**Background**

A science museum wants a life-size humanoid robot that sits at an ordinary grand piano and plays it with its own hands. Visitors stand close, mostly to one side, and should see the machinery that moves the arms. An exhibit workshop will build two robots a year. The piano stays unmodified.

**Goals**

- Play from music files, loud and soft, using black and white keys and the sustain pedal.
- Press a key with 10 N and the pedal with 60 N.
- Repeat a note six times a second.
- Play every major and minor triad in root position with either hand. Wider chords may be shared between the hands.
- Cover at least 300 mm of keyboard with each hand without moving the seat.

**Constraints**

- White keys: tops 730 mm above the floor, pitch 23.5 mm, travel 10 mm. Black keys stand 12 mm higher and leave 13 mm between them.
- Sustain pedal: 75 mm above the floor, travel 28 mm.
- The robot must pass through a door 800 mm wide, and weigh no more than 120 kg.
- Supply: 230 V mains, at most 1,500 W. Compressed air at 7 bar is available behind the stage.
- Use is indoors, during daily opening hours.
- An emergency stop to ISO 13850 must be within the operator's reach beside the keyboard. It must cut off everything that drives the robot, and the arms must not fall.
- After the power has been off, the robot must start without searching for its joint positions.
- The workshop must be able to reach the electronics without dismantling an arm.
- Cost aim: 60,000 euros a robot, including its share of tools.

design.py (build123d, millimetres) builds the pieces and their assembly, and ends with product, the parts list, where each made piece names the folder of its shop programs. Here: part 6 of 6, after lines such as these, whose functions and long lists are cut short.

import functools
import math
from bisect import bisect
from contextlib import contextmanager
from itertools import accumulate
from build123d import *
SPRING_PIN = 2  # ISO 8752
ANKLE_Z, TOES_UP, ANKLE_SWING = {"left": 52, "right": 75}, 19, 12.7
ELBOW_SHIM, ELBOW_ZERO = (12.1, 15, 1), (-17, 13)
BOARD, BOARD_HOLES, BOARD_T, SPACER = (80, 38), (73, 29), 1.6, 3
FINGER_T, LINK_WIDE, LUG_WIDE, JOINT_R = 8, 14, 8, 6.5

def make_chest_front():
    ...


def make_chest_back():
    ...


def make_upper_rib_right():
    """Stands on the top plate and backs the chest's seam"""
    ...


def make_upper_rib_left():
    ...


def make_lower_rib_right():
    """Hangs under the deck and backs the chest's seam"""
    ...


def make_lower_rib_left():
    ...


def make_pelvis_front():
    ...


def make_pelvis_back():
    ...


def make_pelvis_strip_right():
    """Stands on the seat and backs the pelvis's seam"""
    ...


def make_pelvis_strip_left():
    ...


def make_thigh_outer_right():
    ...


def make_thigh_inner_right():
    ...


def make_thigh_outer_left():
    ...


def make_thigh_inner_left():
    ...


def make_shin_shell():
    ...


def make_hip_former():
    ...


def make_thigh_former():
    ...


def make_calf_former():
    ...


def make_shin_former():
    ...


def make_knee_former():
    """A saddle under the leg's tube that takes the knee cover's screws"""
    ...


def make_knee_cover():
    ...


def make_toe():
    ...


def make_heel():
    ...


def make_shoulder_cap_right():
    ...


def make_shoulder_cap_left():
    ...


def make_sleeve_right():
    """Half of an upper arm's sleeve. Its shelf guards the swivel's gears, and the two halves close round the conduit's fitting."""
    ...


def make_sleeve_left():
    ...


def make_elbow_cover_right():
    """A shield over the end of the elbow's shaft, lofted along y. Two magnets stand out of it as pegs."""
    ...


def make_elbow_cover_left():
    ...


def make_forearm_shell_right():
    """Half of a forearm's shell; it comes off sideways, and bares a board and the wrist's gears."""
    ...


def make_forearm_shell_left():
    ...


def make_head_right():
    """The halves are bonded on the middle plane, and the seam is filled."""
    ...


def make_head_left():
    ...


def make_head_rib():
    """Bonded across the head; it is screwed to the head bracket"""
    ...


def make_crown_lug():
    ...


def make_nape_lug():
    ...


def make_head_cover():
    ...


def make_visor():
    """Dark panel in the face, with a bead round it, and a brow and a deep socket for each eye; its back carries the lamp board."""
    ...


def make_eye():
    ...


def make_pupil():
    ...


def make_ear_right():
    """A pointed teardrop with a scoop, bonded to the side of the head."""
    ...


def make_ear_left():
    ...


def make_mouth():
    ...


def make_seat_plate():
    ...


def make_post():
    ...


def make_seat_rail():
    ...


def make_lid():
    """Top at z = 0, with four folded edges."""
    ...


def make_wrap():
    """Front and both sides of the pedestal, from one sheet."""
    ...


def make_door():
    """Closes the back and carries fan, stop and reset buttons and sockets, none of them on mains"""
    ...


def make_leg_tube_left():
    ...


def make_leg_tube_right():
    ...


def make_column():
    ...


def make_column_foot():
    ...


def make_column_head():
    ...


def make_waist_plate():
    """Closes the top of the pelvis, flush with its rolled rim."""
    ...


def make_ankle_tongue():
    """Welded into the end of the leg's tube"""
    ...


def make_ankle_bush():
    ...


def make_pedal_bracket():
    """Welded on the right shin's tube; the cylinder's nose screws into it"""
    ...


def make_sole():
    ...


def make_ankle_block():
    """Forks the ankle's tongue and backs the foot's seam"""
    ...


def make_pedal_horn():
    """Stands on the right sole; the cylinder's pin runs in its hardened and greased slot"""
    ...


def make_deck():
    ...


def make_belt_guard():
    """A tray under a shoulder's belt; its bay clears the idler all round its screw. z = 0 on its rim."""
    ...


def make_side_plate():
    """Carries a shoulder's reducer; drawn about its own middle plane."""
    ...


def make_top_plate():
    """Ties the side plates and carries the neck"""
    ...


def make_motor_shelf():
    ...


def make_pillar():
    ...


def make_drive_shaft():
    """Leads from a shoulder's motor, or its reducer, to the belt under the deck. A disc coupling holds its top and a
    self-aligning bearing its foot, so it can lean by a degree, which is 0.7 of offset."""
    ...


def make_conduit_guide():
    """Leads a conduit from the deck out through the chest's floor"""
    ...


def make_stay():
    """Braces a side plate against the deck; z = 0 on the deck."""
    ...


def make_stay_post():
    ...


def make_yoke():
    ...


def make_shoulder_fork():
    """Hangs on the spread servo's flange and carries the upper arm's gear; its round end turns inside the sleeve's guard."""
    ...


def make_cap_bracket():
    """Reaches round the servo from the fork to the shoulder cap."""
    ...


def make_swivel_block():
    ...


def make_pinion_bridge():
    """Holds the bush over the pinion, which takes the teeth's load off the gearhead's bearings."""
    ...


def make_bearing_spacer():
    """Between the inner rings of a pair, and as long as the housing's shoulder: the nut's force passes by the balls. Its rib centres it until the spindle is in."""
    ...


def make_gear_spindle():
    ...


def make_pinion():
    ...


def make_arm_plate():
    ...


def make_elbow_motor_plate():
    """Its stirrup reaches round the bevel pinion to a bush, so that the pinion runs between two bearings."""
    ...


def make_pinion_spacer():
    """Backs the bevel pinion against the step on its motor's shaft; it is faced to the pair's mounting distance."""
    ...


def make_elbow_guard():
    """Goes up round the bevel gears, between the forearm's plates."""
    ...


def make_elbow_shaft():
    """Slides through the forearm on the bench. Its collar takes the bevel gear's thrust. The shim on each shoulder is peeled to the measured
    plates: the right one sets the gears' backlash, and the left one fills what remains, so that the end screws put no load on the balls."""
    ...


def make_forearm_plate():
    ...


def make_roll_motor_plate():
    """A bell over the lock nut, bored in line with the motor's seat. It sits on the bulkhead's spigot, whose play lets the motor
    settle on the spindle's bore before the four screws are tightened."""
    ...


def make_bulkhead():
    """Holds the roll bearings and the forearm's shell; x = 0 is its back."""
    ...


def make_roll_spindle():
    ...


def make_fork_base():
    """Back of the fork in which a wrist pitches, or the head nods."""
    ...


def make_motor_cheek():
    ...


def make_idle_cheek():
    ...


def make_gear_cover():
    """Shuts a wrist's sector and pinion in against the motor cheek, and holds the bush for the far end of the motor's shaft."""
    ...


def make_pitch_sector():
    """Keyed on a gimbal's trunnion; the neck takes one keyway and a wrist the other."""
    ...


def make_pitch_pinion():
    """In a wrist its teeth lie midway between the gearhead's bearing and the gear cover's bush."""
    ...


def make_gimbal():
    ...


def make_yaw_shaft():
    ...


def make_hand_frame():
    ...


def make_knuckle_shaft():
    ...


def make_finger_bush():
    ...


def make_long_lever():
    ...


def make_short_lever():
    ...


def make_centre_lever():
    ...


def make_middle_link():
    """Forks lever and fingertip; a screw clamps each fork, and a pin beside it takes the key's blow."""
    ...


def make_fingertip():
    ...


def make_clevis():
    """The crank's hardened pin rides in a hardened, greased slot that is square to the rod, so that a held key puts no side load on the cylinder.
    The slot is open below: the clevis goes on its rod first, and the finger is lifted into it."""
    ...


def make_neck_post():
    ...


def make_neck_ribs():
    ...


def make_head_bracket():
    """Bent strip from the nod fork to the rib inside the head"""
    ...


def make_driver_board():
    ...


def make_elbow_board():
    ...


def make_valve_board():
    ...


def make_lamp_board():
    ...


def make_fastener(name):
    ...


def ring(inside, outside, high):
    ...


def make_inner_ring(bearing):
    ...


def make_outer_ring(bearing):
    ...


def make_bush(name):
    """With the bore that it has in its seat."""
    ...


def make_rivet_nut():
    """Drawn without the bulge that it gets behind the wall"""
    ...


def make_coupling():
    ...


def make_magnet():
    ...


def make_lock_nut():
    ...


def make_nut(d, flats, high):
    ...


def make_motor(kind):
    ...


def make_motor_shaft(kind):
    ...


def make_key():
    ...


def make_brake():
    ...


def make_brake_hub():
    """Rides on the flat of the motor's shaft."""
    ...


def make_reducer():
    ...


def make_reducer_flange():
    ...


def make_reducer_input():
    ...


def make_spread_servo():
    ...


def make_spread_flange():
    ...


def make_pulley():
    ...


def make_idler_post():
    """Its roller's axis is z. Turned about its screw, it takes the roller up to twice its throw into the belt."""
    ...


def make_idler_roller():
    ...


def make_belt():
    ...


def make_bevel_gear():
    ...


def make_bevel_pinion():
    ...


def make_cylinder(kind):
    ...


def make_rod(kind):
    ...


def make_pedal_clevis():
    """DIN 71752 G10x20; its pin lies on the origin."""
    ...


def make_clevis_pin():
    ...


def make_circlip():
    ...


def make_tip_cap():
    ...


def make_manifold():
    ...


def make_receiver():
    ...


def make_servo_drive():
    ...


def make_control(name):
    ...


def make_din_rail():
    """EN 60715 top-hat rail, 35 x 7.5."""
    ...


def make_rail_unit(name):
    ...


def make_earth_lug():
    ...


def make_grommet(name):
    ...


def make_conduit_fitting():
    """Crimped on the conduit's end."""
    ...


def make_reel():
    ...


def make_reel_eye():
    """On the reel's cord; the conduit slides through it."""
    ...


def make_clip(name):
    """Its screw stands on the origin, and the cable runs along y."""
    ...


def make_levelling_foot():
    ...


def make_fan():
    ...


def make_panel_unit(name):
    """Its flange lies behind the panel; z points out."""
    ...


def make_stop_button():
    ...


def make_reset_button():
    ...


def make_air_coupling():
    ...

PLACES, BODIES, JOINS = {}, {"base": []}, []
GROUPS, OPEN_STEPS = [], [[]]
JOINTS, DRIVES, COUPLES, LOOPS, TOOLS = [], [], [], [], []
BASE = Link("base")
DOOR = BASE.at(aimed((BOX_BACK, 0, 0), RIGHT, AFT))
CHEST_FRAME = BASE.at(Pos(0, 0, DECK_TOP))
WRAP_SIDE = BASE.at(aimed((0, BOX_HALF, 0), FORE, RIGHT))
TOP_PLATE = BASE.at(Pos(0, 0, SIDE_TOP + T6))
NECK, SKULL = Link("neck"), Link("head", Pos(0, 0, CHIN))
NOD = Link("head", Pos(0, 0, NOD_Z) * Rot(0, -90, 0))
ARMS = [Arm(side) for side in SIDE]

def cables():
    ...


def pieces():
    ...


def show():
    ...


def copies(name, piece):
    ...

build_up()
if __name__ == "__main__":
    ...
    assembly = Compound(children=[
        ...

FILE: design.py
        *copies("Post", make_post()),  # Post
        *copies("Seat rail", make_seat_rail()),  # Seat rail
        *copies("Seat plate", make_seat_plate()),  # Seat plate
        *copies("Wrap", make_wrap()),  # Wrap
        *copies("Lid", make_lid()),  # Lid
        *copies("Column foot", make_column_foot()),  # Column foot
        *copies("Leg tube left", make_leg_tube_left()),  # Leg tube left
        *copies("Ankle tongue", make_ankle_tongue()),  # Ankle tongue
        *copies("Leg tube right", make_leg_tube_right()),  # Leg tube right
        *copies("Pedal bracket", make_pedal_bracket()),  # Pedal bracket
        *copies("Column", make_column()),  # Column
        *copies("Waist plate", make_waist_plate()),  # Waist plate
        *copies("Column head", make_column_head()),  # Column head
        *copies("Pelvis strip left", make_pelvis_strip_left()),  # Pelvis strip left
        *copies("Pelvis strip right", make_pelvis_strip_right()),  # Pelvis strip right
        *copies("Pelvis front", make_pelvis_front()),  # Pelvis front
        *copies("Pelvis back", make_pelvis_back()),  # Pelvis back
        *copies("Deck", make_deck()),  # Deck
        *copies("Drive shaft", make_drive_shaft()),  # Drive shaft
        *copies("Belt guard", make_belt_guard()),  # Belt guard
        *copies("Side plate", make_side_plate()),  # Side plate
        *copies("Pillar", make_pillar()),  # Pillar
        *copies("Motor shelf", make_motor_shelf()),  # Motor shelf
        *copies("Stay post", make_stay_post()),  # Stay post
        *copies("Stay", make_stay()),  # Stay
        *copies("Lower rib left", make_lower_rib_left()),  # Lower rib left
        *copies("Lower rib right", make_lower_rib_right()),  # Lower rib right
        *copies("Top plate", make_top_plate()),  # Top plate
        *copies("Swivel block", make_swivel_block()),  # Swivel block
        *copies("Gear spindle", make_gear_spindle()),  # Gear spindle
        *copies("Pinion", make_pinion()),  # Pinion
        *copies("Driver board", make_driver_board()),  # Driver board
        *copies("Upper rib left", make_upper_rib_left()),  # Upper rib left
        *copies("Upper rib right", make_upper_rib_right()),  # Upper rib right
        *copies("Neck post", make_neck_post()),  # Neck post
        *copies("Neck ribs", make_neck_ribs()),  # Neck ribs
        *copies("Gimbal", make_gimbal()),  # Gimbal
        *copies("Yoke", make_yoke()),  # Yoke
        *copies("Arm plate", make_arm_plate()),  # Arm plate
        *copies("Bearing spacer", make_bearing_spacer()),  # Bearing spacer
        *copies("Pinion bridge", make_pinion_bridge()),  # Pinion bridge
        *copies("Pitch sector", make_pitch_sector()),  # Pitch sector
        *copies("Pitch pinion", make_pitch_pinion()),  # Pitch pinion
        *copies("Gear cover", make_gear_cover()),  # Gear cover
        *copies("Pinion spacer", make_pinion_spacer()),  # Pinion spacer
        *copies("Ankle bush", make_ankle_bush()),  # Ankle bush
        *copies("Centre lever", make_centre_lever()),  # Centre lever
        *copies("Conduit guide", make_conduit_guide()),  # Conduit guide
        *copies("Elbow board", make_elbow_board()),  # Elbow board
        *copies("Elbow motor plate", make_elbow_motor_plate()),  # Elbow motor plate
        *copies("Bulkhead", make_bulkhead()),  # Bulkhead
        *copies("Roll spindle", make_roll_spindle()),  # Roll spindle
        *copies("Roll motor plate", make_roll_motor_plate()),  # Roll motor plate
        *copies("Forearm plate", make_forearm_plate()),  # Forearm plate
        *copies("Valve board", make_valve_board()),  # Valve board
        *copies("Fork base", make_fork_base()),  # Fork base
        *copies("Yaw shaft", make_yaw_shaft()),  # Yaw shaft
        *copies("Motor cheek", make_motor_cheek()),  # Motor cheek
        *copies("Idle cheek", make_idle_cheek()),  # Idle cheek
        *copies("Hand frame", make_hand_frame()),  # Hand frame
        *copies("Short lever", make_short_lever()),  # Short lever
        *copies("Finger bush", make_finger_bush()),  # Finger bush
        *copies("Middle link", make_middle_link()),  # Middle link
        *copies("Fingertip", make_fingertip()),  # Fingertip
        *copies("Clevis", make_clevis()),  # Clevis
        *copies("Long lever", make_long_lever()),  # Long lever
        *copies("Knuckle shaft", make_knuckle_shaft()),  # Knuckle shaft
        *copies("Elbow shaft", make_elbow_shaft()),  # Elbow shaft
        *copies("Elbow guard", make_elbow_guard()),  # Elbow guard
        *copies("Sleeve left", make_sleeve_left()),  # Sleeve left
        *copies("Forearm shell left", make_forearm_shell_left()),  # Forearm shell left
        *copies("Sleeve right", make_sleeve_right()),  # Sleeve right
        *copies("Forearm shell right", make_forearm_shell_right()),  # Forearm shell right
        *copies("Elbow cover left", make_elbow_cover_left()),  # Elbow cover left
        *copies("Elbow cover right", make_elbow_cover_right()),  # Elbow cover right
        *copies("Shoulder fork", make_shoulder_fork()),  # Shoulder fork
        *copies("Cap bracket", make_cap_bracket()),  # Cap bracket
        *copies("Shoulder cap left", make_shoulder_cap_left()),  # Shoulder cap left
        *copies("Shoulder cap right", make_shoulder_cap_right()),  # Shoulder cap right
        *copies("Chest front", make_chest_front()),  # Chest front
        *copies("Chest back", make_chest_back()),  # Chest back
        *copies("Head bracket", make_head_bracket()),  # Head bracket
        *copies("Head left", make_head_left()),  # Head left
        *copies("Head rib", make_head_rib()),  # Head rib
        *copies("Crown lug", make_crown_lug()),  # Crown lug
        *copies("Nape lug", make_nape_lug()),  # Nape lug
        *copies("Head right", make_head_right()),  # Head right
        *copies("Visor", make_visor()),  # Visor
        *copies("Eye", make_eye()),  # Eye
        *copies("Pupil", make_pupil()),  # Pupil
        *copies("Lamp board", make_lamp_board()),  # Lamp board
        *copies("Mouth", make_mouth()),  # Mouth
        *copies("Ear left", make_ear_left()),  # Ear left
        *copies("Ear right", make_ear_right()),  # Ear right
        *copies("Head cover", make_head_cover()),  # Head cover
        *copies("Door", make_door()),  # Door
        *copies("Shin former", make_shin_former()),  # Shin former
        *copies("Calf former", make_calf_former()),  # Calf former
        *copies("Hip former", make_hip_former()),  # Hip former
        *copies("Thigh former", make_thigh_former()),  # Thigh former
        *copies("Knee former", make_knee_former()),  # Knee former
        *copies("Sole", make_sole()),  # Sole
        *copies("Ankle block", make_ankle_block()),  # Ankle block
        *copies("Toe", make_toe()),  # Toe
        *copies("Heel", make_heel()),  # Heel
        *copies("Thigh inner left", make_thigh_inner_left()),  # Thigh inner left
        *copies("Thigh outer left", make_thigh_outer_left()),  # Thigh outer left
        *copies("Knee cover", make_knee_cover()),  # Knee cover
        *copies("Shin shell", make_shin_shell()),  # Shin shell
        *copies("Pedal horn", make_pedal_horn()),  # Pedal horn
        *copies("Thigh inner right", make_thigh_inner_right()),  # Thigh inner right
        *copies("Thigh outer right", make_thigh_outer_right()),  # Thigh outer right
        *copies("Levelling foot", make_levelling_foot()),  # Levelling foot
        *copies("Thin nut M12", make_nut(12, 18, 6)),  # Thin nut M12
        *copies("Rivet nut", make_rivet_nut()),  # Rivet nut
        *copies("Toothed washer", ring(4.3, 8, 0.6)),  # Toothed washer
        *copies("Earth lug", make_earth_lug()),  # Earth lug
        *copies("Nut M4", make_nut(4, 7, 3.2)),  # Nut M4
        *copies("Harness grommet", make_grommet("Harness grommet")),  # Harness grommet
        *copies("Drive supply", make_control("Drive supply")),  # Drive supply
        *copies("Logic supply", make_control("Logic supply")),  # Logic supply
        *copies("Computer", make_control("Computer")),  # Computer
        *copies("Air unit", make_control("Air unit")),  # Air unit
        *copies("Touch regulator", make_control("Touch regulator")),  # Touch regulator
        *copies("DIN rail", make_din_rail()),  # DIN rail
        *copies("Terminal strip", make_rail_unit("Terminal strip")),  # Terminal strip
        *copies("Safety relay", make_rail_unit("Safety relay")),  # Safety relay
        *copies("Contactor", make_rail_unit("Contactor")),  # Contactor
        *copies("Breaker", make_rail_unit("Breaker")),  # Breaker
        *copies("Bus module", make_rail_unit("Bus module")),  # Bus module
        *copies("Encoder battery", make_rail_unit("Encoder battery")),  # Encoder battery
        *copies("Outer ring 108", make_outer_ring("108")),  # Outer ring 108
        *copies("Inner ring 108", make_inner_ring("108")),  # Inner ring 108
        *copies("Coupling", make_coupling()),  # Coupling
        *copies("Outer ring 6800", make_outer_ring("6800")),  # Outer ring 6800
        *copies("Inner ring 6800", make_inner_ring("6800")),  # Inner ring 6800
        *copies("Chest pulley", make_pulley()),  # Chest pulley
        *copies("Chest belt", make_belt()),  # Chest belt
        *copies("Idler post", make_idler_post()),  # Idler post
        *copies("Idler roller", make_idler_roller()),  # Idler roller
        *copies("Conduit fitting", make_conduit_fitting()),  # Conduit fitting
        *copies("Reducer", make_reducer()),  # Reducer
        *copies("Reducer flange", make_reducer_flange()),  # Reducer flange
        *copies("Reducer input", make_reducer_input()),  # Reducer input
        *copies("Cable clip", make_clip("Cable clip")),  # Cable clip
        *copies("Conduit clip", make_clip("Conduit clip")),  # Conduit clip
        *copies("Reel", make_reel()),  # Reel
        *copies("Reel eye", make_reel_eye()),  # Reel eye
        *copies("Shoulder motor", make_motor("Shoulder")),  # Shoulder motor
        *copies("Shoulder motor shaft", make_motor_shaft("Shoulder")),  # Shoulder motor shaft
        *copies("Brake", make_brake()),  # Brake
        *copies("Brake hub", make_brake_hub()),  # Brake hub
        *copies("Servo drive", make_servo_drive()),  # Servo drive
        *copies("Receiver", make_receiver()),  # Receiver
        *copies("Neck grommet", make_grommet("Neck grommet")),  # Neck grommet
        *copies("Outer ring 6804", make_outer_ring("6804")),  # Outer ring 6804
        *copies("Inner ring 6804", make_inner_ring("6804")),  # Inner ring 6804
        *copies("Roll motor", make_motor("Roll")),  # Roll motor
        *copies("Roll motor shaft", make_motor_shaft("Roll")),  # Roll motor shaft
        *copies("Lock nut", make_lock_nut()),  # Lock nut
        *copies("Spacer", ring(3.2, 6, SPACER)),  # Spacer
        *copies("Spread servo", make_spread_servo()),  # Spread servo
        *copies("Spread flange", make_spread_flange()),  # Spread flange
        *copies("Turn motor", make_motor("Turn")),  # Turn motor
        *copies("Turn motor shaft", make_motor_shaft("Turn")),  # Turn motor shaft
        *copies("Outer ring 6901", make_outer_ring("6901")),  # Outer ring 6901
        *copies("Inner ring 6901", make_inner_ring("6901")),  # Inner ring 6901
        *copies("Magnet", make_magnet()),  # Magnet
        *copies("Elbow motor", make_motor("Elbow")),  # Elbow motor
        *copies("Elbow motor shaft", make_motor_shaft("Elbow")),  # Elbow motor shaft
        *copies("Bevel pinion", make_bevel_pinion()),  # Bevel pinion
        *copies("Bevel gear", make_bevel_gear()),  # Bevel gear
        *copies("Manifold", make_manifold()),  # Manifold
        *copies("Outer ring 6801", make_outer_ring("6801")),  # Outer ring 6801
        *copies("Inner ring 6801", make_inner_ring("6801")),  # Inner ring 6801
        *copies("Yaw motor", make_motor("Yaw")),  # Yaw motor
        *copies("Yaw motor shaft", make_motor_shaft("Yaw")),  # Yaw motor shaft
        *copies("Yaw pin", ring(1.2, SPRING_PIN + 0.06, 12)),  # Yaw pin
        *copies("Pitch motor", make_motor("Pitch")),  # Pitch motor
        *copies("Pitch motor shaft", make_motor_shaft("Pitch")),  # Pitch motor shaft
        *copies("Key", make_key()),  # Key
        *copies("Pinion bush", make_bush("Pinion bush")),  # Pinion bush
        *copies("Elbow bush", make_bush("Elbow bush")),  # Elbow bush
        *copies("Pitch bush", make_bush("Pitch bush")),  # Pitch bush
        *copies("Elbow shim", ring(*ELBOW_SHIM)),  # Elbow shim
        *copies("Finger cylinder", make_cylinder("Finger")),  # Finger cylinder
        *copies("Finger rod", make_rod("Finger")),  # Finger rod
        *copies("Thin nut M4", make_nut(4, 7, 2)),  # Thin nut M4
        *copies("Curl pin", ring(1.2, SPRING_PIN + 0.06, LINK_WIDE)),  # Curl pin
        *copies("Tip cap", make_tip_cap()),  # Tip cap
        *copies("Washer M3", ring(3.2, 9, 0.8)),  # Washer M3
        *copies("Washer M5", ring(5.3, 15, 1.2)),  # Washer M5
        *copies("Fan", make_fan()),  # Fan
        *copies("Mains inlet", make_panel_unit("Mains inlet")),  # Mains inlet
        *copies("Console socket", make_panel_unit("Console socket")),  # Console socket
        *copies("Stop socket", make_panel_unit("Stop socket")),  # Stop socket
        *copies("Reset button", make_reset_button()),  # Reset button
        *copies("Stop button", make_stop_button()),  # Stop button
        *copies("Panel nut", make_nut(22, 27, 5)),  # Panel nut
        *copies("Air coupling", make_air_coupling()),  # Air coupling
        *copies("Pedal cylinder", make_cylinder("Pedal")),  # Pedal cylinder
        *copies("Pedal rod", make_rod("Pedal")),  # Pedal rod
        *copies("Thin nut M10", make_nut(10, 16, 5)),  # Thin nut M10
        *copies("Pedal clevis", make_pedal_clevis()),  # Pedal clevis
        *copies("Hose grommet", make_grommet("Hose grommet")),  # Hose grommet
        *copies("Clevis pin", make_clevis_pin()),  # Clevis pin
        *copies("Circlip", make_circlip()),  # Circlip
        *copies("Button screw M4x6", make_fastener("Button screw M4x6")),  # Button screw M4x6
        *copies("Cap screw M10x20", make_fastener("Cap screw M10x20")),  # Cap screw M10x20
        *copies("Button screw M4x8", make_fastener("Button screw M4x8")),  # Button screw M4x8
        *copies("Cap screw M4x14", make_fastener("Cap screw M4x14")),  # Cap screw M4x14
        *copies("Tapping screw 3.5x13", make_fastener("Tapping screw 3.5x13")),  # Tapping screw 3.5x13
        *copies("Set screw M4x5", make_fastener("Set screw M4x5")),  # Set screw M4x5
        *copies("Cap screw M5x16", make_fastener("Cap screw M5x16")),  # Cap screw M5x16
        *copies("Cap screw M4x12", make_fastener("Cap screw M4x12")),  # Cap screw M4x12
        *copies("Cap screw M5x20", make_fastener("Cap screw M5x20")),  # Cap screw M5x20
        *copies("Set screw M4x4", make_fastener("Set screw M4x4")),  # Set screw M4x4
        *copies("Flat screw M4x12", make_fastener("Flat screw M4x12")),  # Flat screw M4x12
        *copies("Cap screw M4x32", make_fastener("Cap screw M4x32")),  # Cap screw M4x32
        *copies("Button screw M6x12", make_fastener("Button screw M6x12")),  # Button screw M6x12
        *copies("Cap screw M8x20", make_fastener("Cap screw M8x20")),  # Cap screw M8x20
        *copies("Cap screw M3x10", make_fastener("Cap screw M3x10")),  # Cap screw M3x10
        *copies("Button screw M3x8", make_fastener("Button screw M3x8")),  # Button screw M3x8
        *copies("Cap screw M4x10", make_fastener("Cap screw M4x10")),  # Cap screw M4x10
        *copies("Set screw M5x12", make_fastener("Set screw M5x12")),  # Set screw M5x12
        *copies("Cap screw M3x30", make_fastener("Cap screw M3x30")),  # Cap screw M3x30
        *copies("Cap screw M3x35", make_fastener("Cap screw M3x35")),  # Cap screw M3x35
        *copies("Cap screw M6x25", make_fastener("Cap screw M6x25")),  # Cap screw M6x25
        *copies("Button screw M4x14", make_fastener("Button screw M4x14")),  # Button screw M4x14
        *copies("Cap screw M3x16", make_fastener("Cap screw M3x16")),  # Cap screw M3x16
        *copies("Button screw M3x10", make_fastener("Button screw M3x10")),  # Button screw M3x10
        *copies("Button screw M4x10", make_fastener("Button screw M4x10")),  # Button screw M4x10
        *copies("Flat screw M3x10", make_fastener("Flat screw M3x10")),  # Flat screw M3x10
        *copies("Flat screw M4x10", make_fastener("Flat screw M4x10")),  # Flat screw M4x10
        *copies("Cap screw M2.5x8", make_fastener("Cap screw M2.5x8")),  # Cap screw M2.5x8
        *copies("Button screw M4x12", make_fastener("Button screw M4x12")),  # Button screw M4x12
        *copies("Set screw M4x8", make_fastener("Set screw M4x8")),  # Set screw M4x8
        *copies("Set screw M4x6", make_fastener("Set screw M4x6")),  # Set screw M4x6
        *copies("Dowel 3x10", make_fastener("Dowel 3x10")),  # Dowel 3x10
        *copies("Cap screw M3x25", make_fastener("Cap screw M3x25")),  # Cap screw M3x25
        *copies("Flat screw M5x20", make_fastener("Flat screw M5x20")),  # Flat screw M5x20
        *copies("Button screw M6x8", make_fastener("Button screw M6x8")),  # Button screw M6x8
        *copies("Button screw M3x14", make_fastener("Button screw M3x14")),  # Button screw M3x14
        *copies("Dowel 3x14", make_fastener("Dowel 3x14")),  # Dowel 3x14
        *copies("Set screw M3x4", make_fastener("Set screw M3x4")),  # Set screw M3x4
        *copies("Button screw M3x6", make_fastener("Button screw M3x6")),  # Button screw M3x6
        *copies("Button screw M5x10", make_fastener("Button screw M5x10")),  # Button screw M5x10
        *copies("Button screw M4x30", make_fastener("Button screw M4x30")),  # Button screw M4x30
        *copies("Button screw M4x35", make_fastener("Button screw M4x35")),  # Button screw M4x35
        *copies("Button screw M3x16", make_fastener("Button screw M3x16")),  # Button screw M3x16
        *copies("Button screw M4x16", make_fastener("Button screw M4x16")),  # Button screw M4x16
        *copies("Tapping screw 2.9x9.5", make_fastener("Tapping screw 2.9x9.5")),  # Tapping screw 2.9x9.5
        *copies("Tapping screw 3.5x25", make_fastener("Tapping screw 3.5x25")),  # Tapping screw 3.5x25
        *copies("Tapping screw 3.5x19", make_fastener("Tapping screw 3.5x19")),  # Tapping screw 3.5x19
        *copies("Flat screw M5x12", make_fastener("Flat screw M5x12")),  # Flat screw M5x12
        *copies("Dowel 8x30", make_fastener("Dowel 8x30")),  # Dowel 8x30
        *copies("Set screw M6x10", make_fastener("Set screw M6x10")),  # Set screw M6x10
    ])

    product = {
        "name": "Piano-playing humanoid robot",
        "yearly": 2,
        "pieces": pieces(),
        "bodies": BODIES,
        "joins": JOINS,
        "joints": JOINTS,
        "loops": LOOPS,
        "couples": COUPLES,
        "drives": DRIVES,
        "tools": TOOLS,

        # Mains, 230 V 6.5 A: inlet with switch and fuse, in the fixed wrap -> breaker -> both supplies. Earth goes from the inlet to its stud in the base plate, and from
        #   studs of their own to both supplies, terminal strip, door and wrap; lid and column are bonded by their six screws, on masked faces.
        # 48 V 12.5 A, drive supply -> both contactors in series -> terminal strip, 10 A fuses -> one 8 mm cable up the column to each servo drive.
        #   Each servo drive feeds its shoulder motor and encoder (7 mm), that motor's brake (3 mm), and the spread servo with its brake and encoder (6 mm); 4 A peak a motor.
        # 24 V 31 A, logic supply -> both contactors -> terminal strip, 12 A fuse for each arm and 5 A for the neck -> 5 mm cables (2 x 1 mm2 in PTFE, and four fine cores
        #   for logic, RS-485 and battery) -> latching bus plugs, two 8.5 A pins a pole. With every motor at its limit an arm draws 11.4 A and the neck 3.6 A.
        #   A 2 A fuse, also behind the contactors -> one 4 mm cable to each servo drive's brake outputs: four shoulder brakes, 1 A. With the unswitched 3.2 A, 30.6 A in all.
        #   Each bridge limits its own motor in hardware, and its controller reads the current and turns a stalled motor off.
        #   On the driver boards of forearms and neck, relays that rest closed short the motors' windings when the rail falls.
        #   Elbow board: arm turn and elbow, 2.9 A each, the elbow's brake and both encoders; it passes the bus on to the forearm.
        #   Forearm's driver board: wrist roll and yaw, 1.6 A each, and the brushless pitch motor, 1.9 A, with their encoders; it passes the bus on to the valve board.
        #   Neck's driver board: neck turn 1.6 A and nod 1.9 A with their encoders, and the lamp board of the eyes.
        # 24 V 3.2 A, unswitched, from the terminal strip. A 4 A fuse: computer, fan, bus module, pedal valve, touch regulator, and the logic of all boards, drives
        #   and encoders, 2.2 A. A 2 A fuse of their own: safety relay, both contactor coils and three dump valves, 1 A.
        #   The bus module, on the computer's RS-485, switches the pedal valve, sets the touch regulator, and reads the pressure switch and the battery's low-voltage contact.
        # 3.6 V, encoder battery -> terminal strip -> a core of every bus and motor cable. Each encoder counts its motor's turns while the power is off,
        #   so no axis has to search for its home; the cell is changed with the mains on. After a pulled plug, a flat cell or a new motor, the axis is jogged
        #   until a dowel slips through its zero holes, and is set to zero there: within 0.1 degree at shoulder, arm turn and elbow, 0.3 at wrist and neck.
        # Stop chain, two channels: the stop button on the door, for work inside the pedestal, in series with the stop socket. That takes the operator's stop, which
        #   stands with the console beside the keyboard, 0.6 to 1.7 m high (ISO 13850); with its plug out, nothing runs.
        #   Chain -> safety relay -> both contactor coils and the dump valves of supply and receivers: both drive rails fall, the brakes close and the fingers lift, until the reset button is pressed.
        # Air, 6 bar: coupling -> air unit -> pedal valve, and -> touch regulator -> a receiver for each arm -> conduit -> manifold -> finger cylinders.
        #   The regulator sets each hand's loudness, 1 to 6 bar; the valve board shades single notes by pulsing their fast valves.
        #   For chords the computer lowers the pressure, so that a hand's fingers push with 54 N at most, or 38 N with the hand yawed beyond 17 degrees,
        #   and with less where keys to one side would ask more than 2.7 N m of the wrist's roll.
        "cables": cables(),
        "order": GROUPS + OPEN_STEPS[0],
        "show": show(),
        "spec": {"grams": 95000, "volts": 230, "watts": 1500,
                 "work": [{"drive": "left finger 3 rod", "by": "fluid", "out": "left finger 3", "travel": 28, "newtons": 760, "rated": 42},  # 10 N on a key
                          {"drive": "pedal rod", "by": "fluid", "out": "right ankle", "travel": ANKLE_SWING, "newtons": 9000, "rated": 265}]},  # 60 N on the pedal
    }
